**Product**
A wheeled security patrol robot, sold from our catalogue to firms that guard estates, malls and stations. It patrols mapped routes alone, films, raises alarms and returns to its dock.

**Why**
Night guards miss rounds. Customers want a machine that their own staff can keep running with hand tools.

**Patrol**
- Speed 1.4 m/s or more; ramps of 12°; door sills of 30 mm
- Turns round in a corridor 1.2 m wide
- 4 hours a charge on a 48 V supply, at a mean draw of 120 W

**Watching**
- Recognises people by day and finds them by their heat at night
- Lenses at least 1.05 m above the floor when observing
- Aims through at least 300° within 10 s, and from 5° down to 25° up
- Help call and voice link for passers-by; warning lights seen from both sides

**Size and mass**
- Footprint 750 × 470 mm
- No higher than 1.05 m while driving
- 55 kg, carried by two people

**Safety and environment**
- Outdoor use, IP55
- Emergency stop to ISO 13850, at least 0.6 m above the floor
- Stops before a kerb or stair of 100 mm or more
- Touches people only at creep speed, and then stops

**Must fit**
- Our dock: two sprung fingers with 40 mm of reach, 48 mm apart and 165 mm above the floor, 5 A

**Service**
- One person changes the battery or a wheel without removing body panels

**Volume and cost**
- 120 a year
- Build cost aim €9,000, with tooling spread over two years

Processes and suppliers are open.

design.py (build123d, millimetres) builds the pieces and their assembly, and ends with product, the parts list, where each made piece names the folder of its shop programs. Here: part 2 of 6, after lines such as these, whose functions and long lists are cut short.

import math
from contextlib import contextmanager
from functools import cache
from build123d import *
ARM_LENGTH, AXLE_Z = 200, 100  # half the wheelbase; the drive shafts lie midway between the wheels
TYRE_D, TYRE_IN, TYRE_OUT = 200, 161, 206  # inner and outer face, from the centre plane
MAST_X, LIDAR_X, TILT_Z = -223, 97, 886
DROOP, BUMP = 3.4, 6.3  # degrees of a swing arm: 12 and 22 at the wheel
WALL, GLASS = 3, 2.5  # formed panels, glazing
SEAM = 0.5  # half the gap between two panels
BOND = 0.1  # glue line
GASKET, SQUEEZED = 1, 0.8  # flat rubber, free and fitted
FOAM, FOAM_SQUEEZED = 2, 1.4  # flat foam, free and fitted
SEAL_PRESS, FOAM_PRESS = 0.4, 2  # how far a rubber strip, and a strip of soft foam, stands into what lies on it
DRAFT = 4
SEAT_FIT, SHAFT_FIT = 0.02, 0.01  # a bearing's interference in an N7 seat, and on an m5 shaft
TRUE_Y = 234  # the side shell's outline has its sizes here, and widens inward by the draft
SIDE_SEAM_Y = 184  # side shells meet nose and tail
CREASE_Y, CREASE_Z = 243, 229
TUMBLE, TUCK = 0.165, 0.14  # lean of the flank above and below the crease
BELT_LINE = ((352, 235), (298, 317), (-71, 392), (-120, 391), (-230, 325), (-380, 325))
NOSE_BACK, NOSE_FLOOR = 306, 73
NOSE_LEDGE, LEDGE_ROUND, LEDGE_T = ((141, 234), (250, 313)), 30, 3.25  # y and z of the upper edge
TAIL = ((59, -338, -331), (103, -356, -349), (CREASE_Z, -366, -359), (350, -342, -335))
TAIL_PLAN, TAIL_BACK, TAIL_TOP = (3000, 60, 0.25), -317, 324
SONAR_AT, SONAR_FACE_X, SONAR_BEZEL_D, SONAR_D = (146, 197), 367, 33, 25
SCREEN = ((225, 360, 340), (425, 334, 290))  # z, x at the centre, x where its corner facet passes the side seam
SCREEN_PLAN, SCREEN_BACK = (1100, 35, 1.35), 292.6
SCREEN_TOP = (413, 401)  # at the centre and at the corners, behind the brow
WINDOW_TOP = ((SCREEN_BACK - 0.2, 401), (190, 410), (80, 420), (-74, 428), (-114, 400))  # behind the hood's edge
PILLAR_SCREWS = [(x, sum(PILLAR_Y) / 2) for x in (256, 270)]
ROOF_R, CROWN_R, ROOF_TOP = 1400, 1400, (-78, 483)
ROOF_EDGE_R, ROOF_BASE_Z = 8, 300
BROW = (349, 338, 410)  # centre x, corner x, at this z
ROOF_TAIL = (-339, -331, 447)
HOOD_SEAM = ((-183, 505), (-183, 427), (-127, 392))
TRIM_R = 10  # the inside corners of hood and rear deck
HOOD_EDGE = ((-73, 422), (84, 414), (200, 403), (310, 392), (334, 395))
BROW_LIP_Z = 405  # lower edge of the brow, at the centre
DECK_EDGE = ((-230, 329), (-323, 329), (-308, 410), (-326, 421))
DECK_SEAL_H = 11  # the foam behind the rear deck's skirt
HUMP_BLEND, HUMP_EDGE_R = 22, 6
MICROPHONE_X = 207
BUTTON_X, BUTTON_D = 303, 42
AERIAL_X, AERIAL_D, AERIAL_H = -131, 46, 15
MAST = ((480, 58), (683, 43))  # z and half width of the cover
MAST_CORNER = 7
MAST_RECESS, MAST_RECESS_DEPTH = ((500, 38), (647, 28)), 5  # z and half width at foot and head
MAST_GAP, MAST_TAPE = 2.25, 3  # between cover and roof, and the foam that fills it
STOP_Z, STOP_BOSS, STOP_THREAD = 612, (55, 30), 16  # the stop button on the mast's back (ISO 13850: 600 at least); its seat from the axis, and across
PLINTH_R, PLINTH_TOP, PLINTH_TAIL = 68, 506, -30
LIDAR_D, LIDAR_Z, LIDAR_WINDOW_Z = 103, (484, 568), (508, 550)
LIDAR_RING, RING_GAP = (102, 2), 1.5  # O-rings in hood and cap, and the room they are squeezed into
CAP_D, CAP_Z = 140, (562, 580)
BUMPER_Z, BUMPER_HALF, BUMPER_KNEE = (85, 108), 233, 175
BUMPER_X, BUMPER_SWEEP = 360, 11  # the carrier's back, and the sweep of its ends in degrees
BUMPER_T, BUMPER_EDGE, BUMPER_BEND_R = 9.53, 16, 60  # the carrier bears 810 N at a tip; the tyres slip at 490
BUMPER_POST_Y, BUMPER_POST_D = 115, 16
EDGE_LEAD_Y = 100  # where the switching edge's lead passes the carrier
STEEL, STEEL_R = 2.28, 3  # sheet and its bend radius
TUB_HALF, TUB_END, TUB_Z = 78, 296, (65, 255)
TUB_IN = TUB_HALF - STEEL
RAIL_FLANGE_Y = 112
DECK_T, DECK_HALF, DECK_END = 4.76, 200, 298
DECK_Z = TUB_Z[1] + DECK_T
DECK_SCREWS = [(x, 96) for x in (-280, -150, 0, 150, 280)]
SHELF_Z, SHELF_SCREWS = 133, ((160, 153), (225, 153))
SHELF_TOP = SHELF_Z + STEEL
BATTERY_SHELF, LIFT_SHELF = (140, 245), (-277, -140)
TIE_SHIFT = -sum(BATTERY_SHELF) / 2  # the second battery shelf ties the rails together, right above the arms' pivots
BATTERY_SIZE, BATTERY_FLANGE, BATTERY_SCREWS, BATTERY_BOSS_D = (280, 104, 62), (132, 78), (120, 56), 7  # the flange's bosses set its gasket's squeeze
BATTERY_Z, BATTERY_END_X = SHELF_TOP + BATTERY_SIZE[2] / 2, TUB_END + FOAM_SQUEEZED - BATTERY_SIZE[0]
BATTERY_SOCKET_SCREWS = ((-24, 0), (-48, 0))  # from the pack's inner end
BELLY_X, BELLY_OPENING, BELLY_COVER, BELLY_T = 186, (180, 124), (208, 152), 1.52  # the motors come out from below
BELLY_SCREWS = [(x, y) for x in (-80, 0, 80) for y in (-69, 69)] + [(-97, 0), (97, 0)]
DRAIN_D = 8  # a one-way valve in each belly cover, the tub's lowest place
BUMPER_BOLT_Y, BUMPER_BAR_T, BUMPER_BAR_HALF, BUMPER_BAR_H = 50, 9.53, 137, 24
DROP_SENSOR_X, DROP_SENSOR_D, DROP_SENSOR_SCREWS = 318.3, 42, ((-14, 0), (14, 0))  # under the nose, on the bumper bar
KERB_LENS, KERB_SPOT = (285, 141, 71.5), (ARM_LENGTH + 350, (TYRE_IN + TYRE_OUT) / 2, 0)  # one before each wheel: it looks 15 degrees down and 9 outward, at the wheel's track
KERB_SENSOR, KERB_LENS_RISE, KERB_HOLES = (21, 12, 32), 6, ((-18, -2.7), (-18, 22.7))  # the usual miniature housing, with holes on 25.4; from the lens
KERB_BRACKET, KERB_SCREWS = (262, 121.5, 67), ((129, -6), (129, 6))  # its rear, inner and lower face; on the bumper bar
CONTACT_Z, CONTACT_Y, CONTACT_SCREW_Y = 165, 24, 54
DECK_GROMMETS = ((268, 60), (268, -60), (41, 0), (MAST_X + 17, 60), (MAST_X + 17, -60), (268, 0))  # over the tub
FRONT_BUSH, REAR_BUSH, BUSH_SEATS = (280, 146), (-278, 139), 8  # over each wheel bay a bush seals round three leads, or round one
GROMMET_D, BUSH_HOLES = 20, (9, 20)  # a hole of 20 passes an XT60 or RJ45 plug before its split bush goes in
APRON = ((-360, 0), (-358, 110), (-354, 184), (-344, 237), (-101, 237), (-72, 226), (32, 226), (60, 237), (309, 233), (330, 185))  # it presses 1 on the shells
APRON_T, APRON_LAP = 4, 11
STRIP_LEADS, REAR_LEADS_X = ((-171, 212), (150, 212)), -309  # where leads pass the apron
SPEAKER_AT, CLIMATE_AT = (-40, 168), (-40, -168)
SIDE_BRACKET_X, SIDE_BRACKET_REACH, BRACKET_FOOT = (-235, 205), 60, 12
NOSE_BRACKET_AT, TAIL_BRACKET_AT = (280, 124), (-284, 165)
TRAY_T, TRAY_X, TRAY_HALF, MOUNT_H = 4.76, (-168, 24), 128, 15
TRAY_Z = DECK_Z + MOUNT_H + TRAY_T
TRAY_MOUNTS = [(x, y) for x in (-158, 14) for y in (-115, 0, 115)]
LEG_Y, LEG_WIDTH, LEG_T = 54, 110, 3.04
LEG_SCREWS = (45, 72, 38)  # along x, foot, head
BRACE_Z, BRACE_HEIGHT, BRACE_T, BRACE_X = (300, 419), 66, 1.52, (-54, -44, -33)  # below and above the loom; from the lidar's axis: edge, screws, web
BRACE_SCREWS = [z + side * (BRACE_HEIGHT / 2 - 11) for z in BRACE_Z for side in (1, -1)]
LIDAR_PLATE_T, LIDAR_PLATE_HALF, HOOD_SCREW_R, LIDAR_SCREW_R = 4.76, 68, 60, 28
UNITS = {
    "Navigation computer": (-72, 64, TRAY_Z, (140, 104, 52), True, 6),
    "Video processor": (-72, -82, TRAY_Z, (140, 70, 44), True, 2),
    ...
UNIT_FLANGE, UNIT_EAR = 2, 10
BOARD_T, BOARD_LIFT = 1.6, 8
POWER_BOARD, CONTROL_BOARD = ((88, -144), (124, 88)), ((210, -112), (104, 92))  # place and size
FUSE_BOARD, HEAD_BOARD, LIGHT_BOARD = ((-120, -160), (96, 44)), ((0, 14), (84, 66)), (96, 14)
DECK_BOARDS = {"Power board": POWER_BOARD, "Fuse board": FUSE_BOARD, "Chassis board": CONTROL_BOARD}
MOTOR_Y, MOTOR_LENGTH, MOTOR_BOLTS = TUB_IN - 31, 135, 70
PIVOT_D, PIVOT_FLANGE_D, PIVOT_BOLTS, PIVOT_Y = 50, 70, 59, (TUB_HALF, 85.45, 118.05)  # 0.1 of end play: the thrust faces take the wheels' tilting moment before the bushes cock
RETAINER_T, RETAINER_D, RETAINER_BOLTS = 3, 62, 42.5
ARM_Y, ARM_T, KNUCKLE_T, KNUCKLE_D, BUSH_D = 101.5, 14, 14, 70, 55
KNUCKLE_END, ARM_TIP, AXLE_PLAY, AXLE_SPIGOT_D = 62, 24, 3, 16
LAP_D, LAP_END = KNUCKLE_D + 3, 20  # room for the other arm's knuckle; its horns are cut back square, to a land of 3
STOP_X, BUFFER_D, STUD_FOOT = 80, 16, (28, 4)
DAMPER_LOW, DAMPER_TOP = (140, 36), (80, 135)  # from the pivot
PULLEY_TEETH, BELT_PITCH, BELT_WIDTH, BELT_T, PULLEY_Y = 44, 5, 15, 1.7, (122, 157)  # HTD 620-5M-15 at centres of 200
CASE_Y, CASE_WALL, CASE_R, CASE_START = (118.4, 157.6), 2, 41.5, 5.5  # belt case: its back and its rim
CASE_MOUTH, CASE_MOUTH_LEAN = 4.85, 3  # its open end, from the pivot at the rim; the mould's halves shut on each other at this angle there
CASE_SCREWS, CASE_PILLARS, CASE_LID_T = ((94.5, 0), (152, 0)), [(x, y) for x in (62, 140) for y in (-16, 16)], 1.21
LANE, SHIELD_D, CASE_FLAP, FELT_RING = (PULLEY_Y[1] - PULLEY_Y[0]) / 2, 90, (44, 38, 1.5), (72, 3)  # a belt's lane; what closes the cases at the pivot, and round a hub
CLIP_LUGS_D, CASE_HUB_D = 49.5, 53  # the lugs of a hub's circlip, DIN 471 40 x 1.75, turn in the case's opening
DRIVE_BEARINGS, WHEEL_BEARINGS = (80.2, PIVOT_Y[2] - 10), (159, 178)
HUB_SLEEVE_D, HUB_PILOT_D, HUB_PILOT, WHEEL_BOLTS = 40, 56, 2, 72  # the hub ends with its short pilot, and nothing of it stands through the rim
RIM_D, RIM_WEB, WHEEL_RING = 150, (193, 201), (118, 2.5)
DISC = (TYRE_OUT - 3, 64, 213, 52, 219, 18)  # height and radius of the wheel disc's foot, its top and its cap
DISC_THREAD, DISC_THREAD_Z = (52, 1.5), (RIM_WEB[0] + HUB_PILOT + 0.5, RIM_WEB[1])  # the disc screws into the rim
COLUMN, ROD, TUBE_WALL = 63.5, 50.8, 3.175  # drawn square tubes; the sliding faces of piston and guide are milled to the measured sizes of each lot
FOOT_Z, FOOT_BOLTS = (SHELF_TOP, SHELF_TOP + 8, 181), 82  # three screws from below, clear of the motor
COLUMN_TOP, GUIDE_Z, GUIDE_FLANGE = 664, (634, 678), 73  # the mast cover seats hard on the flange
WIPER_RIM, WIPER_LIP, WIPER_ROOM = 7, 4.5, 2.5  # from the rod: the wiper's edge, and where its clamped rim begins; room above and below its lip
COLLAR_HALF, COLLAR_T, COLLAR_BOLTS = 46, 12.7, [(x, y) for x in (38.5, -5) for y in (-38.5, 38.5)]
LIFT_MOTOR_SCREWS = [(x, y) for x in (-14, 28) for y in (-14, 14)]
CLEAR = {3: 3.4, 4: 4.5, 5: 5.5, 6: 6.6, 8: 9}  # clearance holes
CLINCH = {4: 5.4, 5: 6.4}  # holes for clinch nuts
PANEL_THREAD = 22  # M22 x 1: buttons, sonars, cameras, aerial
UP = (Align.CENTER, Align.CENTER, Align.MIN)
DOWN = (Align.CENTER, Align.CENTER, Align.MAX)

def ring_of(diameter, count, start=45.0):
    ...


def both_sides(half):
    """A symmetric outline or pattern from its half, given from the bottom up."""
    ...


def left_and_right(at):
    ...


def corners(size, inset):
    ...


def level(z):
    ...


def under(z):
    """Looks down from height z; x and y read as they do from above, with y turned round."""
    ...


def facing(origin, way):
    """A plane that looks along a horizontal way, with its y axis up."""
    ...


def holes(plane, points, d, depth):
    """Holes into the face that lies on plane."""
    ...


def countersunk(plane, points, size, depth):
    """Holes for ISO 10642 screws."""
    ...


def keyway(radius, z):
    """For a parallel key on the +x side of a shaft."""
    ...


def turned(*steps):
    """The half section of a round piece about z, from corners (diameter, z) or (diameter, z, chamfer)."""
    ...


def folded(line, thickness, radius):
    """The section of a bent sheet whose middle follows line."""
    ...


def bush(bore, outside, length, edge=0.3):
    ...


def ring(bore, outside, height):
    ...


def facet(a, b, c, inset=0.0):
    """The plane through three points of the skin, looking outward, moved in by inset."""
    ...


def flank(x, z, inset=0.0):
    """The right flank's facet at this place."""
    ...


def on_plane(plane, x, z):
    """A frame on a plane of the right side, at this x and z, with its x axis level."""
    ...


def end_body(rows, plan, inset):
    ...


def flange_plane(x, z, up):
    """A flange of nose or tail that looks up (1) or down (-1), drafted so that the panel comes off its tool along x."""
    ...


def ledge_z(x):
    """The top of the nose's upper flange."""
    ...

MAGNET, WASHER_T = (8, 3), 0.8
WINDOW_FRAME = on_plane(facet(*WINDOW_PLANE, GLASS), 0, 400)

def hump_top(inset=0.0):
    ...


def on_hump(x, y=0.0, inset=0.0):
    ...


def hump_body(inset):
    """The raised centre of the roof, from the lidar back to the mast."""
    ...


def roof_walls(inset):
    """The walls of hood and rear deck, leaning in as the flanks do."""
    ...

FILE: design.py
@cache
def roof_body(inset):
    """Hood and rear deck as one solid, inset under their outer face."""
    top_x, top_z = ROOF_TOP
    axis = Axis((top_x, 0, top_z - ROOF_R), (0, 1, 0))
    with BuildPart() as roof:
        with BuildSketch(Plane.YZ.offset(top_x)):
            with Locations(Location((0, top_z - CROWN_R), -90)):
                Circle(CROWN_R - inset)
            with Locations((0, top_z - 100)):
                Rectangle(560, 300, mode=Mode.INTERSECT)
        revolve(roof.pending_faces.pop().rotate(axis, -15), axis=axis, revolution_arc=37)
        add(hump_body(inset))
        fillet(roof.edges(Select.NEW), HUMP_BLEND + inset)
        add(roof_walls(inset), mode=Mode.INTERSECT)
        rim = [e for e in roof.edges() if e.bounding_box().max.Z > ROOF_BASE_Z + 1 and (abs(e.center().Y) > 170 or abs(e.center().X) > 328)]
        fillet(rim, ROOF_EDGE_R - inset)
    return roof.part


def on_roof(x, y=0.0, inset=0.0):
    """A frame on the roof's outer face, or inset under it."""
    point, normal = roof_body(0).find_intersection_points(Axis((x, y, 600), (0, 0, -1)))[0]
    return Plane(point - normal * inset, x_dir=Vector(0, 1, 0).cross(normal), z_dir=normal)


def side_view(outline, rounded):
    with BuildSketch(mode=Mode.PRIVATE) as view:
        Polygon(*outline, align=None)
        fillet([view.vertices().sort_by_distance(outline[k])[0] for k in rounded], TRIM_R)
    return view.sketch


def hood_profile():
    (seam_x, top_z), knee, foot = HOOD_SEAM
    return side_view([(seam_x + SEAM, top_z), (knee[0] + SEAM, knee[1] + SEAM), (foot[0] + SEAM, foot[1] + 1 + 2 * SEAM), *HOOD_EDGE, (BROW[0] + 10, HOOD_EDGE[-1][1]), (BROW[0] + 10, top_z)], (1, 3, 7))


def deck_profile():
    (seam_x, top_z), knee, foot = HOOD_SEAM
    return side_view([(seam_x - SEAM, top_z), (knee[0] - SEAM, knee[1]), (foot[0] - SEAM, foot[1]), *DECK_EDGE, (ROOF_TAIL[0] - 20, DECK_EDGE[-1][1]), (ROOF_TAIL[0] - 20, top_z)], (1, 5, 6))


def roof_panel(profile):
    with BuildPart() as panel:
        add(roof_body(0))
        add(roof_body(WALL), mode=Mode.SUBTRACT)
        extrude(Plane.XZ * profile, amount=CREASE_Y, both=True, mode=Mode.INTERSECT)
        extrude(level(ROOF_TOP[1] - 20) * mast_opening(), amount=40, dir=(0, 0, 1), mode=Mode.SUBTRACT)
    return panel.part


def seam_strip(side):
    """Bought: a rubber strip 2 thick, stuck under the rear deck's edge, down to the foam on the side shell."""
    top, knee, foot = map(Vector, HOOD_SEAM)
    with BuildPart() as strip:
        add(roof_body(WALL - SEAL_PRESS))
        add(roof_body(WALL + 1.6), mode=Mode.SUBTRACT)
        start = Plane.XZ.offset(-side * (MAST[0][1] + MAST_TAPE))
        extrude(start * folded([top, knee, foot], 24, 5), amount=CREASE_Y, dir=(0, side, 0), mode=Mode.INTERSECT)
        front, rear = (Vector(x, 0, z + 1 + DECK_SEAL_H) for x, z in BELT_LINE[3:5])
        split(bisect_by=facet(front, rear, rear + Vector(0, 1, 0)))
    return strip.part


def brow_seal():
    """Bought: a foam strip along the windscreen's top."""
    centre, corner = SCREEN_TOP
    with BuildPart() as strip:
        with BuildSketch(Plane.YZ.offset(SCREEN_BACK)):
            with BuildLine():
                arc = ThreePointArc((-DECK_HALF, corner - 6), (0, centre - 4), (DECK_HALF, corner - 6))
                Polyline(arc @ 1, (DECK_HALF, SCREEN[1][0] - 1), (-DECK_HALF, SCREEN[1][0] - 1), arc @ 0)
            make_face()
        extrude(amount=80, dir=(1, 0, 0))
        add(end_body(SCREEN, SCREEN_PLAN, -6), mode=Mode.INTERSECT)
        add(end_body(SCREEN, SCREEN_PLAN, 0), mode=Mode.SUBTRACT)
        add(roof_body(WALL - FOAM_PRESS), mode=Mode.INTERSECT)
    return strip.part


def band(line, height):
    with BuildSketch(mode=Mode.PRIVATE) as strip:
        Polygon(*line, *[(x, z + height) for x, z in line[::-1]], align=None)
    return strip.sketch


@cache
def window_seal():
    """Bought: a foam strip between the right pane and the hood's skirt.."""
    line = [(WINDOW_TOP[-1][0] + 4, WINDOW_TOP[-1][1] + 3), *[(x, z + 1) for x, z in HOOD_EDGE[:3]], (WINDOW_TOP[0][0], HOOD_EDGE[3][1] + 3)]
    with BuildPart() as strip:
        extrude(Plane.XZ * band(line, 7), amount=CREASE_Y, dir=(0, -1, 0))
        split(bisect_by=WINDOW_FRAME.offset(GLASS))
        add(roof_walls(WALL - FOAM_PRESS), mode=Mode.INTERSECT)
    return strip.part


@cache
def deck_seal():
    """Bought: a foam strip on the right shell's upper flange, behind the rear deck's skirt."""
    (front_x, front_z), (knee_x, knee_z) = BELT_LINE[3:5]
    flange = [(-y, knee_z + (TRUE_Y - y) * math.tan(math.radians(DRAFT))) for y in (TRUE_Y, SIDE_SEAM_Y + SEAM)]
    with BuildPart() as strip:
        extrude(Plane.XZ * band([(BACK_FRAME.origin.X + 1, knee_z + 1), (knee_x, knee_z + 1), (front_x, front_z + 1), (WINDOW_TOP[-1][0], front_z + 1)], DECK_SEAL_H), amount=CREASE_Y, dir=(0, -1, 0))
        add(roof_walls(WALL + 4.5), mode=Mode.SUBTRACT)
        extrude(Plane.YZ.offset(BACK_FRAME.origin.X + 1) * band(flange, BACK_SEAL), amount=BACK_SEAL, dir=(-1, 0, 0))
        add(roof_walls(WALL - FOAM_PRESS), mode=Mode.INTERSECT)
    return strip.part


def hood_holes():
    """x, y and diameter of the hood's upright holes."""
    return [(LIDAR_X, 0, LIDAR_D + 2 * RING_GAP), (AERIAL_X, 0, PANEL_THREAD + 0.6), (BUTTON_X - 0.4, 0, PANEL_THREAD + 1.6), (MICROPHONE_X, 0, 3),
            *[(LIDAR_X + x, y, CLEAR[4] + 0.5) for x, y in ring_of(2 * HOOD_SCREW_R, 4, 0)]]


BROW_LIP = [(-172, HOOD_EDGE[-1][1]), (0, BROW_LIP_Z), (172, HOOD_EDGE[-1][1])]


@cache
def make_hood():
    with BuildPart() as hood:
        add(roof_panel(hood_profile()))
        with BuildSketch(Plane.YZ.offset(HOOD_EDGE[-1][0] - 2)):
            with BuildLine():
                ThreePointArc(*BROW_LIP)
                Polyline(BROW_LIP[2], (0, ROOF_BASE_Z), BROW_LIP[0])
            make_face()
        extrude(amount=40, dir=(1, 0, 0), mode=Mode.SUBTRACT)
        for x, y, d in hood_holes():
            holes(level(HOOD_SEAM[0][1]), [(x, y)], d, 90)
    return hood.part


@cache
def make_rear_deck():
    return roof_panel(deck_profile())


# The wall that closes the rear deck carries brake release, main switch and fan
BACK_FRAME = Plane((DECK_EDGE[1][0] + WALL + 1, 0, DECK_EDGE[1][1]), x_dir=(0, -1, 0), z_dir=(DECK_EDGE[1][1] - DECK_EDGE[2][1], 0, DECK_EDGE[2][0] - DECK_EDGE[1][0]))
RELEASE_AT, MAIN_SWITCH_AT, FAN_AT, FAN_SIZE, FAN_SCREWS, COWL_DEPTH = (-110, 58), (-58, 58), (105, 58), 60, 50, 13
BACK_SCREWS = both_sides([(TAIL_BRACKET_AT[1], 16), (TAIL_BRACKET_AT[1], 46)])
BACK_SIDE, BACK_TOP, BACK_BOND = (1, 114), (195, 180, 160, 120, 100, 90, 80, 70, 60, 45, 25), 0.3  # foot and top of its side; stations along its top; glue line there
BACK_STEP, BACK_SEAL = ((SIDE_SEAM_Y - 3, 0), (SIDE_SEAM_Y + 2, 3)), 6  # its foot rises over the foam on each side shell; that foam's width and height


def make_back_panel():
    """Its edge follows the inside of the rear deck, to which it is bonded all along; its foot steps up over the side shells' flanges."""
    def edge(start, angle, gap):
        origin, way = BACK_FRAME.from_local_coords((*start, WALL)), BACK_FRAME.x_dir.rotate(Axis((0, 0, 0), BACK_FRAME.z_dir), angle)
        hit = max((p for p, _ in roof_body(WALL).find_intersection_points(Axis(origin, way))), key=lambda p: (p - origin).dot(way))
        return tuple(BACK_FRAME.to_local_coords(hit - way * gap))[:2]

    low, high = (edge((0, height), 0, BOND) for height in BACK_SIDE)
    top = [edge((x, high[1]), 90, BACK_BOND) for x in BACK_TOP]
    corner = tuple(Axis(low, Vector(high) - Vector(low)).intersect(Axis(top[0], Vector(top[0]) - Vector(top[1]))))[:2]
    with BuildPart() as panel:
        with BuildSketch() as outline:
            with BuildLine():
                Polyline((0, low[1]), *[(x, low[1] + rise) for x, rise in BACK_STEP], low, corner)
                mirror(about=Plane.YZ)
                Spline(*both_sides([corner, *top]))
            make_face()
            fillet([v for row in outline.vertices().group_by(Axis.Y)[-2:] for v in row], ROOF_EDGE_R - WALL - BACK_BOND)  # its upper corners, and those inside the steps
            with Locations(RELEASE_AT, MAIN_SWITCH_AT):
                Circle(PANEL_THREAD / 2 + 0.2, mode=Mode.SUBTRACT)
            with Locations(FAN_AT), GridLocations(1, 9, 1, 5):
                SlotOverall(40, 5, mode=Mode.SUBTRACT)
        extrude(amount=WALL, dir=(0, 0, 1))
        holes(level(WALL), BACK_SCREWS + [(FAN_AT[0] + x, FAN_AT[1] + y) for x, y in corners((FAN_SCREWS, FAN_SCREWS), 0)], CLEAR[4], WALL)
    return panel.part


def mast_half(z):
    (low_z, low), (high_z, high) = MAST
    return low + (high - low) * (z - low_z) / (high_z - low_z)


def mast_plan(z, inset):
    with BuildSketch(mode=Mode.PRIVATE) as plan:
        Rectangle(2 * (mast_half(z) - inset), 2 * (mast_half(z) - inset))
        chamfer(plan.vertices(), MAST_CORNER - 0.6 * inset)
        fillet(plan.vertices(), 4 - min(inset, 0))
    return plan.sketch


def mast_opening():
    """Hood and rear deck each take a part of it, and lift off beside the mast."""
    return Pos(MAST_X, 0) * mast_plan(on_hump(MAST_X).origin.Z, -MAST_GAP)


def mast_tape():
    """Bought: foam tape round the cover's foot.."""
    foot, roof = MAST[0][0], on_hump(MAST_X).origin.Z
    with BuildPart() as tape:
        for inset, mode in ((-MAST_TAPE, Mode.ADD), (0, Mode.SUBTRACT)):
            loft([level(z) * mast_plan(z, inset) for z in (foot, roof + 2)], ruled=True, mode=mode)
        split(bisect_by=Plane((0, 0, roof - 0.5), z_dir=hump_top().z_dir), keep=Keep.BOTTOM)
    return tape.part


def mast_body(inset):
    with BuildPart() as mast:
        for z in (MAST[0][0], MAST[1][0]):
            with BuildSketch(level(z)):
                add(mast_plan(z, inset))
        loft(ruled=True)
        (foot_z, foot), (head_z, head) = MAST_RECESS
        for side in (1, -1):
            lean = (0, side, (MAST[0][1] - MAST[1][1]) / (MAST[1][0] - MAST[0][0]))
            face = Plane((0, side * mast_half(foot_z), foot_z), x_dir=(-side, 0, 0), z_dir=lean)
            with BuildPart(mode=Mode.SUBTRACT):
                for depth, narrow, short in ((-1, 0, 0), (MAST_RECESS_DEPTH, 6, 14)):
                    with BuildSketch(face.offset(-depth - inset)) as recess:
                        grow = 0.4 * inset - narrow
                        Polygon(*both_sides([(foot + grow, short / 2 - inset / 2), (head + grow, head_z - foot_z - short + inset / 2)]), align=None)
                        fillet(recess.vertices(), 9 - narrow)
                loft(ruled=True)
    return mast.part


GUIDE_SCREWS = corners((GUIDE_FLANGE,) * 2, 4.5)


def round_the_rod(gap):
    """The lift rod's outline, so much wider all round."""
    with BuildSketch(mode=Mode.PRIVATE) as outline:
        RectangleRounded(ROD + 2 * gap, ROD + 2 * gap, TUBE_WALL + gap)
    return outline.sketch


def make_mast_cover():
    top_z = MAST[1][0]
    with BuildPart() as cover:
        add(mast_body(0))
        seat = facing((-STOP_BOSS[0], 0, STOP_Z), (-1, 0, 0))
        with Locations(seat):  # the stop button's boss
            Cone(STOP_BOSS[1] / 2 + 9, STOP_BOSS[1] / 2, 9, align=DOWN)
        with Locations(seat.offset(-WALL)):
            Cone(STOP_BOSS[1] / 2 + 7, STOP_BOSS[1] / 2 - 2, 9, align=DOWN, mode=Mode.SUBTRACT)
        holes(seat, [(0, 0)], STOP_THREAD + 0.4, WALL)
        add(split(mast_body(WALL), level(GUIDE_Z[1]), keep=Keep.BOTTOM, mode=Mode.PRIVATE), mode=Mode.SUBTRACT)
        with BuildSketch(level(top_z)):
            RectangleRounded(ROD + 1.6, ROD + 1.6, 4)
        extrude(amount=-10, mode=Mode.SUBTRACT)
        extrude(level(GUIDE_Z[1]) * round_the_rod(WIPER_LIP), amount=WIPER_ROOM, mode=Mode.SUBTRACT)  # for the wiper's lip
        countersunk(level(top_z), GUIDE_SCREWS, 3, top_z - GUIDE_Z[1])
    return cover.part


def make_lidar_plinth():
    """Covers the hood's screws, and clings to their heads by magnets."""
    seat = on_hump(LIDAR_X)
    with BuildPart() as plinth:
        with BuildSketch(level(LIDAR_Z[0])):
            with Locations((LIDAR_X, 0)):
                Circle(PLINTH_R)
            Polygon((PLINTH_TAIL, -PLINTH_R + 9), (LIDAR_X, -PLINTH_R), (LIDAR_X, PLINTH_R), (PLINTH_TAIL, PLINTH_R - 9), align=None)
        extrude(amount=PLINTH_TOP - LIDAR_Z[0])
        fillet(plinth.edges().group_by(Axis.Z)[-1].filter_by(lambda e: e.center().X > PLINTH_TAIL + 1), 4)
        split(bisect_by=seat.offset(2 * BOND))
        tail_z, ramp_x = on_hump(PLINTH_TAIL).origin.Z + 2, LIDAR_X - PLINTH_R - 2
        split(bisect_by=facet((PLINTH_TAIL, 0, tail_z), (PLINTH_TAIL, 1, tail_z), (ramp_x, 0, PLINTH_TOP)), keep=Keep.BOTTOM)
        holes(level(PLINTH_TOP), [(LIDAR_X, 0)], LIDAR_D + 1, 25)
        for x, y in ring_of(2 * HOOD_SCREW_R, 4, 0):
            below = under(on_hump(LIDAR_X + x).origin.Z - 2)
            holes(below, [(LIDAR_X + x, -y)], MAGNET[0] + 0.2, 2 + WASHER_T + 2.3 + MAGNET[1])
            holes(below, [(LIDAR_X + x, -y)], 10, 2 + WASHER_T + 0.5)
    return plinth.part


def make_hood_saddle():
    """Bonded under the hood: it levels the seat on the lidar plate.."""
    with BuildPart() as saddle:
        with BuildSketch(level(LIDAR_Z[0])), Locations((LIDAR_X, 0)):
            Circle(PLINTH_R - 2)
            Circle(LIDAR_D / 2 + RING_GAP, mode=Mode.SUBTRACT)
        extrude(amount=12)
        chamfer(saddle.edges().group_by(Axis.Z)[0].sort_by(SortBy.RADIUS)[0], 1)
        split(bisect_by=hump_top(WALL + BOND), keep=Keep.BOTTOM)
        holes(level(PLINTH_TOP), [(LIDAR_X + x, y) for x, y in ring_of(2 * HOOD_SCREW_R, 4, 0)], CLEAR[4], 30)
    return saddle.part


def make_lidar_cap():
    """An O-ring holds it on the lidar; it pulls off by hand, and frees the hood."""
    height, seat = CAP_Z[1] - CAP_Z[0], LIDAR_Z[1] - CAP_Z[0]
    with BuildPart() as cap:
        with BuildSketch(Plane.XZ) as section:
            with BuildLine():
                Polyline((0, height), (0, seat), (LIDAR_D / 2 + 0.3, seat), (LIDAR_D / 2 + 0.3, 0), (CAP_D / 2 - 3, 0), (CAP_D / 2, 3), (CAP_D / 2, 6), (CAP_D / 2 - 17, height - 3))
                RadiusArc((CAP_D / 2 - 17, height - 3), (0, height), -470)
            make_face()
            fillet([v for v in section.vertices() if v.X > LIDAR_D / 2 + 1 and v.Y > 5], 3)
        revolve(axis=Axis.Z)
        holes(level(seat / 2 + 1.35), [(0, 0)], LIDAR_D + 2 * RING_GAP, 2.7)  # the ring's groove
    return cap.part


def make_sonar_bezel():
    """Bonded into nose or tail; the sonar is held in it by its nut."""
    with BuildPart() as bezel:
        revolve(turned((SONAR_D + 0.2, 0), (SONAR_BEZEL_D, 0, 1), (SONAR_BEZEL_D, -24, 0.5), (PANEL_THREAD + 0.3, -24, 0.5), (PANEL_THREAD + 0.3, -6), (SONAR_D + 0.2, -6)), Axis.Z)
    return bezel.part


def on_flank(x, z, side, inset=0.0):
    """A frame on the right (-1) or left (1) flank, looking outward, with its x axis level."""
    frame = on_plane(flank(x, z, inset), x, z)
    origin, normal = (Vector(v.X, -side * v.Y, v.Z) for v in (frame.origin, frame.z_dir))
    return facing(origin, normal)


def side_bracket_place(x, side):
    wall = on_flank(x, DECK_Z, side, WALL + BOND)
    outward = Vector(wall.z_dir.X, wall.z_dir.Y).normalized()
    return Plane(wall.origin - outward * SIDE_BRACKET_REACH, x_dir=outward.cross(Vector(0, 0, 1)), z_dir=(0, 0, 1))

def make_side_bracket():
    """Bonded inside a side shell, screwed to the deck.."""
    reach, height, foot = SIDE_BRACKET_REACH, 56, BRACKET_FOOT
    with BuildPart() as bracket:
        with BuildSketch(Plane.YZ):
            Polygon((-10, 0), (reach, 0), (reach - TUMBLE * height, height), (reach - TUMBLE * height - 5, height), (reach - 8, foot), (-10, foot), align=None)
        extrude(amount=24, both=True)
        with BuildSketch(Plane.YZ):
            Polygon((-10, foot), (reach - 5, foot), (reach - TUMBLE * height - 3, height - 8), (reach - TUMBLE * height - 8, height - 8), (-10, 2.5 * foot), align=None)
        extrude(amount=4, both=True)
        holes(level(foot), [(-14, 0), (14, 0)], CLEAR[4], foot)
    return bracket.part


def make_nose_bracket():
    """Bonded under the nose's upper flange."""
    x, front = NOSE_BRACKET_AT[0], NOSE_BACK + 36
    seat = [(at - x, ledge_z(at) - LEDGE_T - BOND - TUB_Z[1]) for at in (NOSE_BACK - 0.3, front)]
    with BuildPart() as bracket:
        with BuildSketch(Plane.XZ):
            Polygon((-55, 0), (-55, -10), (-14, -34), (seat[1][0], -34), seat[1], seat[0], (seat[0][0], 0), align=None)
        extrude(amount=10, both=True)
        holes(level(0), [(-7, 0), (7, 0)], 2.9, 17)
    return bracket.part


def make_tail_bracket():
    """Stands on the deck."""
    x = TAIL_BRACKET_AT[0]
    flange = flange_plane(TAIL[3][1], TAIL_TOP - WALL - BOND, 1)
    seat = [flange.intersect(Axis((at, 0, 0), (0, 0, 1))) for at in (TAIL[3][2] - 2, TAIL_BACK + 2)]
    back = [BACK_FRAME.from_local_coords((0, height, 0)) for height in (2, 56)]
    outline = [(DECK_END * -1, DECK_Z), (seat[0].X, seat[0].Z - 8), *[(p.X, p.Z) for p in seat], (seat[1].X, back[0].Z), *[(p.X, p.Z) for p in back], (x - 12, back[1].Z), (x - 6, DECK_Z + BRACKET_FOOT), (x + 20, DECK_Z + BRACKET_FOOT), (x + 20, DECK_Z)]
    with BuildPart() as bracket:
        with BuildSketch(Plane.XZ):
            Polygon(*outline, align=None)
        extrude(amount=11, both=True)
        holes(level(DECK_Z + BRACKET_FOOT), [(x, 0), (x + 13, 0)], CLEAR[4], BRACKET_FOOT)
        holes(BACK_FRAME, [(0, height) for _, height in BACK_SCREWS[:2]], 2.9, 11)
    return bracket.part


def bumper_line(ahead):
    """The bumper's course in plan, so far ahead of the carrier's back; x across, y outward."""
    sweep = math.radians(BUMPER_SWEEP)
    knee = BUMPER_KNEE + ahead * math.tan(sweep / 2)
    leg = (BUMPER_HALF - BUMPER_KNEE - (BUMPER_T + BUMPER_EDGE) * math.sin(sweep)) / math.cos(sweep) + ahead * math.tan(sweep / 2)
    half = [(knee + leg * math.cos(sweep), ahead - leg * math.sin(sweep)), (knee, ahead)]
    return both_sides(half)


def make_bumper_carrier():
    """Two people carry the robot by the swept ends."""
    height = BUMPER_Z[1] - BUMPER_Z[0]
    with BuildPart() as carrier:
        extrude(folded(bumper_line(BUMPER_T / 2), BUMPER_T, BUMPER_BEND_R), amount=height / 2, both=True)
        countersunk(facing((0, BUMPER_T, 0), (0, 1, 0)), both_sides([(BUMPER_POST_Y, 0)]), 6, BUMPER_T)
        holes(facing((EDGE_LEAD_Y, BUMPER_T, 0), (0, 1, 0)), [(0, 0)], BUSH_HOLES[0], BUMPER_T)
    return carrier.part


def safety_edge():
    """Bought: a rubber switching edge, cut to length."""
    with BuildPart() as edge:
        extrude(folded(bumper_line(BUMPER_T + BOND + BUMPER_EDGE / 2), BUMPER_EDGE, BUMPER_BEND_R + BUMPER_T + BOND), amount=(BUMPER_Z[1] - BUMPER_Z[0]) / 2, both=True)
        front = [f for f in edge.faces() if f.normal_at().Y > 0.7]
        fillet([e for f in front for e in f.edges() if abs(e.tangent_at().Z) < 0.1], 4)
    return edge.part


def make_bumper_post():
    length = BUMPER_X - TUB_END - BUMPER_BAR_T
    with BuildPart() as post:
        revolve(turned((0, 0), (BUMPER_POST_D, 0, 0.5), (BUMPER_POST_D, length, 0.5), (0, length)), Axis.Z)
        for face in (level(length), under(0)):
            holes(face, [(0, 0)], 6, 16)
    return post.part


def kerb_aim(side):
    """On the lens of the front right (-1) or left (1) kerb sensor: x runs along its beam, and y is level."""
    lens, spot = (Vector(x, side * y, z) for x, y, z in (KERB_LENS, KERB_SPOT))
    beam = (spot - lens).normalized()
    return Plane(lens, x_dir=beam, z_dir=beam.cross(Vector(0, 0, 1).cross(beam)))


def kerb_holes(side, out):
    """Frames on that sensor's two holes, so far outboard of its middle; they look outboard."""
    aim = kerb_aim(side)
    return [facing(aim.from_local_coords((x, side * out, z)), aim.y_dir * side) for x, z in KERB_HOLES]


@cache
def make_kerb_bracket_left():
    """A wedge behind the bumper bar: its outer face turns the sensor outward, and the holes in it tip the sensor down.."""
    middle, seats = sum(BUMPER_Z) / 2, kerb_holes(1, -KERB_SENSOR[1] / 2)
    with BuildPart() as bracket:
        with Locations(KERB_BRACKET):
            Box(TUB_END - KERB_BRACKET[0], KERB_LENS[1] - KERB_BRACKET[1], middle + BUMPER_BAR_H / 2 - KERB_BRACKET[2], align=Align.MIN)
        fillet(bracket.edges().filter_by(Axis.Y).group_by(Axis.X)[0], 4)
        split(bisect_by=seats[0], keep=Keep.BOTTOM)
        for seat in seats:
            holes(seat, [(0, 0)], 2.4, 8.5)
        holes(facing((TUB_END, 0, middle), (1, 0, 0)), KERB_SCREWS, 2.9, 12)
    return bracket.part


def make_kerb_bracket_right():
    return mirror(make_kerb_bracket_left(), Plane.XZ)


def make_bumper_bar():
    """Across the tub's end.."""
    with BuildPart() as bar:
        with BuildSketch():
            RectangleRounded(2 * BUMPER_BAR_HALF, BUMPER_BAR_H, 4)
        extrude(amount=BUMPER_BAR_T)
        holes(level(BUMPER_BAR_T), both_sides([(BUMPER_BOLT_Y, 0), (BUMPER_POST_Y, 0)]), CLEAR[6], BUMPER_BAR_T)
        holes(level(BUMPER_BAR_T), DROP_SENSOR_SCREWS, 4, BUMPER_BAR_T)
        holes(level(BUMPER_BAR_T), both_sides(KERB_SCREWS), CLEAR[4], BUMPER_BAR_T)
    return bar.part


# ================================================================ frame
RAIL_FACE = facing((0, TUB_HALF, 0), (0, 1, 0))
END_FACE = Plane.YZ.offset(TUB_END)
BATTERY_FACE = END_FACE.shift_origin((TUB_END, 0, BATTERY_Z))
RAIL_STUDS = both_sides([(STOP_X, AXLE_Z), (DAMPER_TOP[0], AXLE_Z + DAMPER_TOP[1])])


def make_side_rail():
    """The left wall of the tub; turned round, the right one."""
    middle = TUB_HALF - STEEL / 2
    with BuildPart() as rail:
        extrude(Plane.YZ * folded([(middle, TUB_Z[0]), (middle, TUB_Z[1] - STEEL / 2), (RAIL_FLANGE_Y, TUB_Z[1] - STEEL / 2)], STEEL, STEEL_R), amount=TUB_END, both=True)
        holes(RAIL_FACE, [(0, AXLE_Z)], 40.2, STEEL)
        holes(RAIL_FACE, [(x, AXLE_Z + z) for x, z in ring_of(PIVOT_BOLTS, 4)], CLEAR[4], STEEL)
        holes(RAIL_FACE, RAIL_STUDS, 10.2, STEEL)
        holes(RAIL_FACE, both_sides(SHELF_SCREWS) + [(x + TIE_SHIFT, z) for x, z in SHELF_SCREWS], CLEAR[5], STEEL)
        holes(level(TUB_Z[1]), DECK_SCREWS, CLINCH[5], STEEL)
    return rail.part


def battery_opening():
    with BuildSketch(mode=Mode.PRIVATE) as opening:
        RectangleRounded(BATTERY_SIZE[1] + 2, BATTERY_SIZE[2] + 2, 6)
    return opening.sketch


def make_battery_gasket():
    """Stuck on the tub's end wall; the pack's flange squeezes it by 30%."""
    with BuildPart() as gasket:
        with BuildSketch():
            RectangleRounded(*BATTERY_FLANGE, 5)
            add(battery_opening(), mode=Mode.SUBTRACT)
        extrude(amount=FOAM)
        holes(level(FOAM), corners(BATTERY_SCREWS, 0), BATTERY_BOSS_D + 0.4, FOAM)
    return gasket.part


def make_belly_pan():
    """Floor and both end walls, welded between the rails."""
    end, floor = TUB_END - STEEL / 2, TUB_Z[0] + STEEL / 2
    with BuildPart() as pan:
        extrude(Plane.XZ * folded([(-end, TUB_Z[1]), (-end, floor), (end, floor), (end, TUB_Z[1])], STEEL, STEEL_R), amount=TUB_IN, both=True)
        rear = facing((-TUB_END, 0, 0), (-1, 0, 0))
        for wall in (END_FACE, rear):
            holes(wall, both_sides([(BUMPER_BOLT_Y, sum(BUMPER_Z) / 2)]), 8, STEEL)
        extrude(BATTERY_FACE * battery_opening(), amount=-STEEL, mode=Mode.SUBTRACT)
        holes(BATTERY_FACE, corners(BATTERY_SCREWS, 0), CLINCH[4], STEEL)
        holes(rear, both_sides([(CONTACT_SCREW_Y, CONTACT_Z)]), CLINCH[4], STEEL)
        holes(rear, both_sides([(CONTACT_Y, CONTACT_Z)]), BUSH_HOLES[0], STEEL)
        with BuildSketch(level(TUB_Z[0])), Locations((BELLY_X, 0), (-BELLY_X, 0)):
            RectangleRounded(*BELLY_OPENING, 10)
        extrude(amount=STEEL, mode=Mode.SUBTRACT)
        holes(level(TUB_Z[0] + STEEL), belly_screws(), CLINCH[4], STEEL)
    return pan.part


def belly_screws():
    return [(end * BELLY_X + x, y) for end in (1, -1) for x, y in BELLY_SCREWS]


def belly_sheet(thickness, framed):
    with BuildPart() as sheet:
        with BuildSketch():
            RectangleRounded(*BELLY_COVER, 10)
            if framed:
                RectangleRounded(*BELLY_OPENING, 10, mode=Mode.SUBTRACT)
        extrude(amount=thickness)
        holes(level(thickness), BELLY_SCREWS, CLEAR[4], thickness)
        if not framed:
            holes(level(thickness), [(0, 0)], DRAIN_D, thickness)
    return sheet.part


def make_belly_cover():
    return belly_sheet(BELLY_T, False)


def make_belly_gasket():
    return belly_sheet(GASKET, True)


def make_splash_apron():
    """Stuck under the deck's edge: it keeps the wheels' spray out."""
    lap, rail = DECK_HALF - APRON_LAP, RAIL_FLANGE_Y + 1
    inside = [(DECK_END, APRON[-1][1]), (DECK_END, lap), (APRON_LAP - DECK_END, lap), (APRON_LAP - DECK_END, rail), (-TUB_END, rail)]
    with BuildPart() as apron:
        with BuildSketch():
            Polygon(*APRON, *inside, *[(x, -y) for x, y in (*APRON[1:], *inside)][::-1], align=None)
        extrude(amount=APRON_T, dir=(0, 0, 1))
        ports = [(x, side * y) for x, y in (*STRIP_LEADS, (REAR_LEADS_X, SONAR_AT[0])) for side in (1, -1)]
        holes(level(APRON_T), [*ports, (REAR_LEADS_X, EDGE_LEAD_Y)], 3, APRON_T)
    return apron.part


def shelf(span):
    side, floor = TUB_IN - BOND - STEEL / 2, SHELF_Z + STEEL / 2
    top = SHELF_SCREWS[0][1] + 10
    with BuildPart() as part:
        extrude(Plane.YZ.offset(span[0]) * folded([(-side, top), (-side, floor), (side, floor), (side, top)], STEEL, STEEL_R), amount=span[1] - span[0], dir=(1, 0, 0))
        holes(RAIL_FACE, [(-math.copysign(x, span[0]), z) for x, z in SHELF_SCREWS], CLINCH[5], 2 * TUB_HALF)
    return part.part


def battery_socket_screws(shift=0.0):
    return [(BATTERY_END_X + x + shift, y) for x, y in BATTERY_SOCKET_SCREWS]


def make_battery_shelf():
    """Both alike; the second one carries the battery's socket."""
    with BuildPart() as part:
        add(shelf(BATTERY_SHELF))
        holes(level(SHELF_TOP), battery_socket_screws(-TIE_SHIFT), CLINCH[4], STEEL)
    return part.part


def make_lift_shelf():
    with BuildPart() as part:
        add(shelf(LIFT_SHELF))
        top = Plane((MAST_X, 0, SHELF_TOP))
        holes(top, [(0, 0)], 13, STEEL)
        holes(top, LIFT_MOTOR_SCREWS, CLEAR[3], STEEL)
        holes(top, ring_of(FOOT_BOLTS, 3, 60), CLEAR[5], STEEL)
    return part.part


def unit_screws(name):
    x, y, _, (length, width, _), _, _ = UNITS[name]
    along = (-length / 2 + 12, length / 2 - 12) if length > 100 else (0,)
    return [(x + dx, y + side * (width + UNIT_EAR) / 2) for dx in along for side in (1, -1)]


def unit_sockets(name):
    """y, z and width of each socket on a unit's end; in two rows where one would be too narrow."""
    *_, (_, width, height), _, count = UNITS[name]
    rows = 1 + (width / count < 7)
    pitch = width * rows / count
    return [((k + 0.5) * pitch - width / 2, height * (row + 1) / (rows + 1), min(12, pitch - 2)) for row in range(rows) for k in range(count // rows)]


def board_holes(board):
    (x, y), size = board
    return [(x + dx, y + dy) for dx, dy in corners(size, 5)]


def leg_screws(y):
    return [(LIDAR_X + sx * LEG_SCREWS[0], sy * y) for sx in (1, -1) for sy in (1, -1)]


def side_bracket_screws():
    return [tuple(side_bracket_place(x, side).from_local_coords((dx, 0)))[:2] for x in SIDE_BRACKET_X for dx in (-14, 14) for side in (1, -1)]


def tail_bracket_screws():
    return [(TAIL_BRACKET_AT[0] + dx, side * TAIL_BRACKET_AT[1]) for dx in (0, 13) for side in (1, -1)]


def nose_bracket_screws():
    return [(NOSE_BRACKET_AT[0] + dx, side * NOSE_BRACKET_AT[1]) for dx in (-7, 7) for side in (1, -1)]


def pillar_screws():
    return [(x, side * y) for x, y in PILLAR_SCREWS for side in (1, -1)]


def vent_screws():
    return [(x + k * 21, y + k * 21) for x, y in (SPEAKER_AT, CLIMATE_AT) for k in (1, -1)]


def make_deck_plate():
    top = level(DECK_T)
    with BuildPart() as deck:
        with BuildSketch():
            RectangleRounded(2 * DECK_END, 2 * DECK_HALF, 12)
            with Locations((MAST_X, 0)):
                RectangleRounded(COLUMN + 1, COLUMN + 1, 2, mode=Mode.SUBTRACT)
            with Locations((sum(TRAY_X) / 2, 0)):  # service opening, under the tray
                RectangleRounded(140, 132, 15, mode=Mode.SUBTRACT)
        extrude(amount=DECK_T)
        holes(top, [*DECK_GROMMETS, *left_and_right(FRONT_BUSH), *left_and_right(REAR_BUSH)], GROMMET_D, DECK_T)
        holes(top, (SPEAKER_AT, CLIMATE_AT), 40, DECK_T)
        holes(top, [(x, side * y) for x, y in DECK_SCREWS for side in (1, -1)], CLEAR[5], DECK_T)
        holes(top, nose_bracket_screws(), CLEAR[4], DECK_T)
        holes(top, [(MAST_X + x, y) for x, y in COLLAR_BOLTS], CLEAR[5], DECK_T)
        units = [p for name, unit in UNITS.items() if unit[2] == DECK_Z for p in unit_screws(name)]
        holes(top, units + TRAY_MOUNTS + leg_screws(LEG_SCREWS[1]) + side_bracket_screws() + tail_bracket_screws() + pillar_screws() + vent_screws(), 4, DECK_T)
        holes(top, [p for layout in DECK_BOARDS.values() for p in board_holes(layout)], 3, DECK_T)
    return deck.part


def make_electronics_tray():
    with BuildPart() as tray:
        with BuildSketch(), Locations((sum(TRAY_X) / 2, 0)):
            RectangleRounded(TRAY_X[1] - TRAY_X[0], 2 * TRAY_HALF + 6, 8)
        with BuildSketch(mode=Mode.PRIVATE) as windows:  # air reaches the underside of computer and video processor
            for x, y, z, (length, width, _), finned, _ in UNITS.values():
                if z == TRAY_Z and finned:
                    with Locations((x, y)):
                        RectangleRounded(length - 16, width - 16, 10)
        extrude(amount=TRAY_T)
        extrude(windows.sketch, amount=TRAY_T, mode=Mode.SUBTRACT)
        holes(level(TRAY_T), TRAY_MOUNTS, CLEAR[4], TRAY_T)
        holes(level(TRAY_T), [p for name, unit in UNITS.items() if unit[2] == TRAY_Z for p in unit_screws(name)], 4, TRAY_T)
    return tray.part


def make_lidar_leg():
    height = LIDAR_Z[0] - LIDAR_PLATE_T - DECK_Z
    along, foot, head = LEG_SCREWS
    with BuildPart() as leg:
        extrude(Plane.YZ * folded([(foot + 10, LEG_T / 2), (LEG_Y, LEG_T / 2), (LEG_Y, height - LEG_T / 2), (head - 8, height - LEG_T / 2)], LEG_T, 4), amount=LEG_WIDTH / 2, both=True)
        with BuildSketch(Plane.XZ), Locations((0, height / 2)):
            RectangleRounded(LEG_WIDTH - 50, height - 70, 15)
        extrude(amount=-2 * LEG_Y, mode=Mode.SUBTRACT)
        holes(level(LEG_T), [(-along, foot), (along, foot)], CLEAR[4], LEG_T)
        holes(level(height), [(-along, head), (along, head)], CLINCH[4], LEG_T)
        holes(facing((0, LEG_Y + LEG_T / 2, -DECK_Z), (0, 1, 0)), both_sides([(BRACE_X[1], z) for z in BRACE_SCREWS]), CLEAR[4], LEG_T)
    return leg.part


BRACE_HALF = LEG_Y - LEG_T / 2


def make_lidar_brace():
    """A shear plate between the two legs."""
    (edge, screw_x, web), side = BRACE_X, BRACE_HALF - BRACE_T / 2
    with BuildPart() as brace:
        extrude(folded([(edge, -side), (web, -side), (web, side), (edge, side)], BRACE_T, 2), amount=BRACE_HEIGHT / 2, both=True)
        holes(facing((0, BRACE_HALF, 0), (0, 1, 0)), [(-screw_x, z - BRACE_Z[0]) for z in BRACE_SCREWS[:2]], CLINCH[4], 2 * BRACE_HALF)
    return brace.part


def make_lidar_plate():
    top = level(LIDAR_PLATE_T)
    with BuildPart() as plate:
        with BuildSketch():
            RectangleRounded(2 * LIDAR_PLATE_HALF, 2 * LIDAR_PLATE_HALF, 24)
        extrude(amount=LIDAR_PLATE_T)
        holes(top, [(0, 0)], 24, LIDAR_PLATE_T)
        holes(top, ring_of(2 * HOOD_SCREW_R, 4, 0), 4, LIDAR_PLATE_T)
        holes(top, ring_of(2 * LIDAR_SCREW_R, 3, 0), CLEAR[4], LIDAR_PLATE_T)
        countersunk(top, [(x - LIDAR_X, y) for x, y in leg_screws(LEG_SCREWS[2])], 4, LIDAR_PLATE_T)
    return plate.part


CONTACT_REACH, CONTACT_T = 58, 3.04


def make_contact_block():
    """Insulates the two charging contacts, and holds them in the tail's window."""
    with BuildPart() as block:
        with BuildSketch():
            RectangleRounded(2 * CONTACT_SCREW_Y + 14, 32, 4)
        extrude(amount=5)
        with BuildSketch():
            RectangleRounded(4 * CONTACT_Y - 2, 32, 4)
        extrude(amount=CONTACT_REACH)
        holes(level(5), both_sides([(CONTACT_SCREW_Y, 0)]), CLEAR[4], 5)
        holes(level(CONTACT_REACH), both_sides([(CONTACT_Y, 0)]), 12, CONTACT_REACH)
        holes(level(CONTACT_REACH), both_sides([(CONTACT_Y - 13, 0), (CONTACT_Y + 13, 0)]), 2.4, 10)
    return block.part


def make_charging_contact():
    with BuildPart() as contact:
        with BuildSketch():
            RectangleRounded(39, 26, 3)
        extrude(amount=CONTACT_T)
        holes(level(CONTACT_T), both_sides([(13, 0)]), CLEAR[3], CONTACT_T)
    return contact.part


def board(size, screwed=True):
    with BuildPart() as bare:
        Box(*size, BOARD_T, align=UP)
        if screwed:
            holes(level(BOARD_T), corners(size, 5), 3.2, BOARD_T)
    return bare.part


def make_power_board():
    return board(POWER_BOARD[1])


def make_fuse_board():
    return board(FUSE_BOARD[1])


def make_chassis_board():
    return board(CONTROL_BOARD[1])


def make_head_board():
    return board(HEAD_BOARD[1])


def make_light_board():
    return board(LIGHT_BOARD, False)


# ================================================================ drive and suspension
def make_pivot_housing():
    """Carries the drive shaft inside, and both swing arms of its side outside. The seat is H7: the outer rings stand still, between shoulder and retainer."""
    wall, flange, end = PIVOT_Y
    with BuildPart() as housing:
        revolve(turned((30, TUB_IN + 0.2), (40, TUB_IN + 0.2, 0.5), (40, wall), (PIVOT_FLANGE_D, wall, 0.5), (PIVOT_FLANGE_D, flange, 0.5), (PIVOT_D - 0.05, flange),
                       (PIVOT_D - 0.05, end, 0.8), (35.01, end, 0.5), (35.01, DRIVE_BEARINGS[0]), (30, DRIVE_BEARINGS[0])), Axis.Z)
        holes(level(flange), ring_of(PIVOT_BOLTS, 4), CLEAR[4], flange - wall)
        holes(level(flange), ring_of(PIVOT_BOLTS, 4), 7.5, 4.3)
        holes(level(end), ring_of(RETAINER_BOLTS, 4, 0), 3, 7)
    return housing.part


def make_pivot_retainer():
    with BuildPart() as retainer:
        revolve(turned((30, 0, 0.3), (RETAINER_D, 0, 0.3), (RETAINER_D, RETAINER_T, 0.5), (30, RETAINER_T, 0.3)), Axis.Z)
        countersunk(level(RETAINER_T), ring_of(RETAINER_BOLTS, 4, 0), 3, RETAINER_T)
    return retainer.part


def make_drive_shaft():
    start, collar, end = MOTOR_Y - 24, DRIVE_BEARINGS[0], PULLEY_Y[1] - 0.5
    with BuildPart() as shaft:
        revolve(turned((0, start), (13.98, start, 0.8), (13.98, collar - 4), (21, collar - 4, 0.5), (21, collar), (17 + SHAFT_FIT, collar), (17 + SHAFT_FIT, DRIVE_BEARINGS[1] + 10), (16.98, DRIVE_BEARINGS[1] + 10.5), (16.98, end, 0.8), (0, end)), Axis.Z)
        holes(level(end), [(0, 0)], 6, 15)
        keyway(7, MOTOR_Y)
        keyway(8.5, sum(PULLEY_Y) / 2)
    return shaft.part


def make_drive_inner_spacer():
    return bush(17.1, 21, DRIVE_BEARINGS[1] - DRIVE_BEARINGS[0] - 10)


def make_drive_outer_spacer():
    return bush(30, 34.9, DRIVE_BEARINGS[1] - DRIVE_BEARINGS[0] - 10)


def make_pulley_spacer():
    return bush(17.1, 22.6, PULLEY_Y[0] - PIVOT_Y[2])


def make_pulley_shield():
    """Turns with the drive shaft, and laps over both belt lids."""
    return ring(CLEAR[6], SHIELD_D, CASE_LID_T)


def make_shaft_washer():
    return bush(CLEAR[6], 25, 3)


def buffer_window():
    """The ends of the slot in which the rubber buffer meets the arm, at bump and at droop."""
    return [(STOP_X * math.cos(a), STOP_X * math.sin(a)) for a in (-math.radians(BUMP), math.radians(DROOP))]


def lap_plan():
    with BuildSketch(mode=Mode.PRIVATE) as lap:
        Circle(LAP_D / 2)
        Rectangle(2 * LAP_END, LAP_D + 12)
    return lap.sketch


def make_swing_arm():
    """All four alike: the knuckle takes half the width, so that a front and a rear arm lap on one pivot."""
    tip, back = ARM_LENGTH + ARM_TIP, -KNUCKLE_T - 0.5
    (lug_x, lug_y), radius = DAMPER_LOW, KNUCKLE_D / 2
    with BuildPart() as arm:
        with BuildSketch(level(back)) as outline:
            Circle(radius)
            Polygon((0, -radius), (tip, -19), (tip, 19), (lug_x + 18, 23), (lug_x + 9, lug_y + 11), (lug_x - 9, lug_y + 11), (lug_x - 18, 26), (0, radius), align=None)
            fillet([v for v in outline.vertices() if v.X > radius], 8)
        extrude(amount=ARM_T / 2 - back, dir=(0, 0, 1))
        extrude(level(ARM_T / 2) * lap_plan(), amount=-ARM_T / 2 - 0.5, mode=Mode.SUBTRACT)
        with Locations((KNUCKLE_END, 0, -ARM_T / 2)):
            Box(200, 120, 10, align=(Align.MIN, Align.CENTER, Align.MAX), mode=Mode.SUBTRACT)
        holes(level(0), [(0, 0)], BUSH_D, -back)
        holes(level(ARM_T / 2), [DAMPER_LOW], 8, ARM_T)
        with BuildSketch(level(ARM_T / 2)):
            with Locations((ARM_LENGTH, 0)):
                SlotCenterToCenter(2 * AXLE_PLAY, AXLE_SPIGOT_D + 0.1)
            low, high = map(Vector, buffer_window())
            SlotCenterPoint((low + high) / 2, high, BUFFER_D + 0.1)
            with Locations((123, -2)):
                SlotOverall(44, 26)
        extrude(amount=-ARM_T, mode=Mode.SUBTRACT)
        holes(level(ARM_T / 2), CASE_SCREWS, 4, ARM_T)
        holes(Plane.YZ.offset(tip), [(0, 0)], CLEAR[5], ARM_TIP)
    return arm.part


def case_plan(inset, start):
    end = ARM_LENGTH + AXLE_PLAY
    with BuildSketch(mode=Mode.PRIVATE) as plan:
        with Locations((end, 0)):
            Circle(CASE_R - inset)
            Rectangle(end - start, 2 * (CASE_R - inset), align=(Align.MAX, Align.CENTER))
    return plan.sketch


def case_body():
    """The outside of a belt case, with the feet that stand on the arm."""
    back, rim = CASE_Y
    with BuildPart() as body:
        extrude(level(back) * case_plan(0, 0), amount=rim - back, taper=-1)
        split(bisect_by=Plane((CASE_MOUTH, 0, rim), z_dir=Vector(1, 0, 0).rotate(Axis.Y, -CASE_MOUTH_LEAN)))
        with Locations(*[(x, y, back) for x, y in CASE_SCREWS]):
            Cone(4.5, 4.7, back - ARM_Y - ARM_T / 2, align=DOWN)
        fillet([e for e in body.edges().filter_by(GeomType.CIRCLE) if abs(e.center().Z - back) < 0.01 and e.radius < 5], 1)
    return body.part


def make_belt_case():
    """Swings with its arm, and keeps fingers and stones off belt and pulleys; it drains under the pivot."""
    back, rim = CASE_Y
    floor = back + CASE_WALL
    with BuildPart() as case:
        add(case_body())
        with BuildPart(mode=Mode.SUBTRACT) as hollow:
            extrude(level(floor) * case_plan(CASE_WALL, 0), amount=rim - floor, taper=-1)
            fillet(hollow.edges().group_by(Axis.Z)[0], 1)
        with BuildSketch(level(back)):
            Circle(KNUCKLE_D / 2 - 1)
            with Locations((ARM_LENGTH, 0)):
                SlotCenterToCenter(2 * AXLE_PLAY, CASE_HUB_D)
        extrude(amount=CASE_WALL, mode=Mode.SUBTRACT)
        with Locations(*[(x, y, floor) for x, y in CASE_SCREWS]):
            Cone(CLEAR[4] / 2 - 0.1, CLEAR[4] / 2 + 0.05, floor - ARM_Y - ARM_T / 2, align=DOWN, mode=Mode.SUBTRACT)
        with Locations(*[(x, y, back) for x, y in CASE_PILLARS]):
            Cone(5, 4, rim - back, align=UP)
            Cone(3, 2.3, rim - back - 11, align=UP, mode=Mode.SUBTRACT)
        rims = case.edges().filter_by(GeomType.CIRCLE)
        fillet([e for e in rims if abs(e.center().Z - floor) < 0.01 and 4.5 < e.radius < 5] + [e for e in rims if abs(e.center().Z - rim + 11) < 0.01], 1)  # foot and core of each pillar
        holes(level(rim), CASE_PILLARS, 2.9, 9)
    return case.part


def make_belt_lid():
    """Closes the whole case; a felt ring on it seals round the hub."""
    with BuildPart() as lid:
        with BuildSketch() as outline:
            add(case_plan(-0.7, CASE_START))
            fillet(outline.vertices().group_by(Axis.X)[0], 3)
            Circle(15, mode=Mode.SUBTRACT)
            with Locations((ARM_LENGTH, 0)):
                SlotCenterToCenter(2 * AXLE_PLAY, HUB_PILOT_D + 2, mode=Mode.SUBTRACT)
        extrude(amount=CASE_LID_T)
        holes(level(CASE_LID_T), CASE_PILLARS, 3.8, CASE_LID_T)
    return lid.part


def make_stub_axle():
    """Its spigot slides in the arm's slot; the draw screw sets the belt's tension, the nut locks it."""
    seat, neck, first, last = ARM_Y + ARM_T / 2, ARM_Y - ARM_T / 2 + 0.5, WHEEL_BEARINGS[0], WHEEL_BEARINGS[1] + 11.8
    with BuildPart() as axle:
        revolve(turned((0, neck - 15.5), (10, neck - 15.5, 1), (10, neck - 2.5), (7.9, neck - 2.5), (7.9, neck), (AXLE_SPIGOT_D, neck, 0.5), (AXLE_SPIGOT_D, seat), (31, seat, 0.5), (31, seat + 8, 0.5), (25, seat + 8),
                       (25, first, 0.8), (20, first), (20, last, 0.8), (0, last)), Axis.Z)
        holes(level(last), [(0, 0)], 6, 15)
        holes(Plane.YZ.offset(AXLE_SPIGOT_D), [(0, ARM_Y)], 5, 2 * AXLE_SPIGOT_D)
    return axle.part


def make_wheel_hub():
    start, shoulder, web, end = PULLEY_Y[0] - 4, PULLEY_Y[1], RIM_WEB[0], RIM_WEB[0] + HUB_PILOT
    clip, seat = WHEEL_BEARINGS[1] + 12, 42 - SEAT_FIT
    with BuildPart() as hub:
        revolve(turned((32, start, 0.5), (HUB_SLEEVE_D - 0.02, start, 0.5), (HUB_SLEEVE_D - 0.02, PULLEY_Y[0] - 1.85), (37.5, PULLEY_Y[0] - 1.85), (37.5, PULLEY_Y[0]), (HUB_SLEEVE_D - 0.02, PULLEY_Y[0]),
                       (HUB_SLEEVE_D - 0.02, shoulder), (HUB_PILOT_D, shoulder, 0.5), (HUB_PILOT_D, web - 9), (86, web - 9, 0.5), (86, web, 0.5), (HUB_PILOT_D - 0.04, web), (HUB_PILOT_D - 0.04, end, 0.3),
                       (seat, end, 0.8), (seat, clip + 1.85), (44.5, clip + 1.85), (44.5, clip), (seat, clip), (seat, WHEEL_BEARINGS[0]), (28, WHEEL_BEARINGS[0]), (28, start + 4), (32, start + 4)), Axis.Z)
        holes(level(web), ring_of(WHEEL_BOLTS, 4), 6, 9)
        keyway(HUB_SLEEVE_D / 2, sum(PULLEY_Y) / 2)
    return hub.part


def make_wheel_inner_spacer():
    return bush(20.1, 25, WHEEL_BEARINGS[1] - WHEEL_BEARINGS[0] - 12)


def make_wheel_outer_spacer():
    return bush(37, 41.9, WHEEL_BEARINGS[1] - WHEEL_BEARINGS[0] - 12)

def make_wheel_rim():
    """It comes off under the fitted shell: with the robot jacked up, it is drawn 2 off its pilot and has 20 of room all round.
    Pushed 6 back, or a rear wheel 15 back and 11 down, it then passes straight out through its arch."""
    inner, outer, recess = TYRE_IN + 1, DISC[0], WHEEL_RING[0] + 2 * WHEEL_RING[1]
    with BuildPart() as rim:
        revolve(turned((RIM_D - 6, inner, 0.5), (RIM_D, inner, 0.8), (RIM_D, outer, 0.8), (recess, outer, 0.3), (recess, RIM_WEB[1]), (DISC_THREAD[0], RIM_WEB[1]), (DISC_THREAD[0], DISC_THREAD_Z[0]),
                       (HUB_PILOT_D, DISC_THREAD_Z[0]), (HUB_PILOT_D, RIM_WEB[0], 0.3), (RIM_D - 6, RIM_WEB[0])), Axis.Z)
        countersunk(level(RIM_WEB[1]), ring_of(WHEEL_BOLTS, 4), 6, RIM_WEB[1] - RIM_WEB[0])
    return rim.part


def make_tyre():
    with BuildPart() as tyre:
        with BuildSketch(Plane.XZ) as section:
            Polygon((RIM_D / 2 + 0.05, TYRE_IN), (TYRE_D / 2, TYRE_IN), (TYRE_D / 2, TYRE_OUT), (RIM_D / 2 + 0.05, TYRE_OUT), align=None)
            fillet(section.vertices().group_by(Axis.X)[-1], 2)
        revolve(axis=Axis.Z)
    return tyre.part
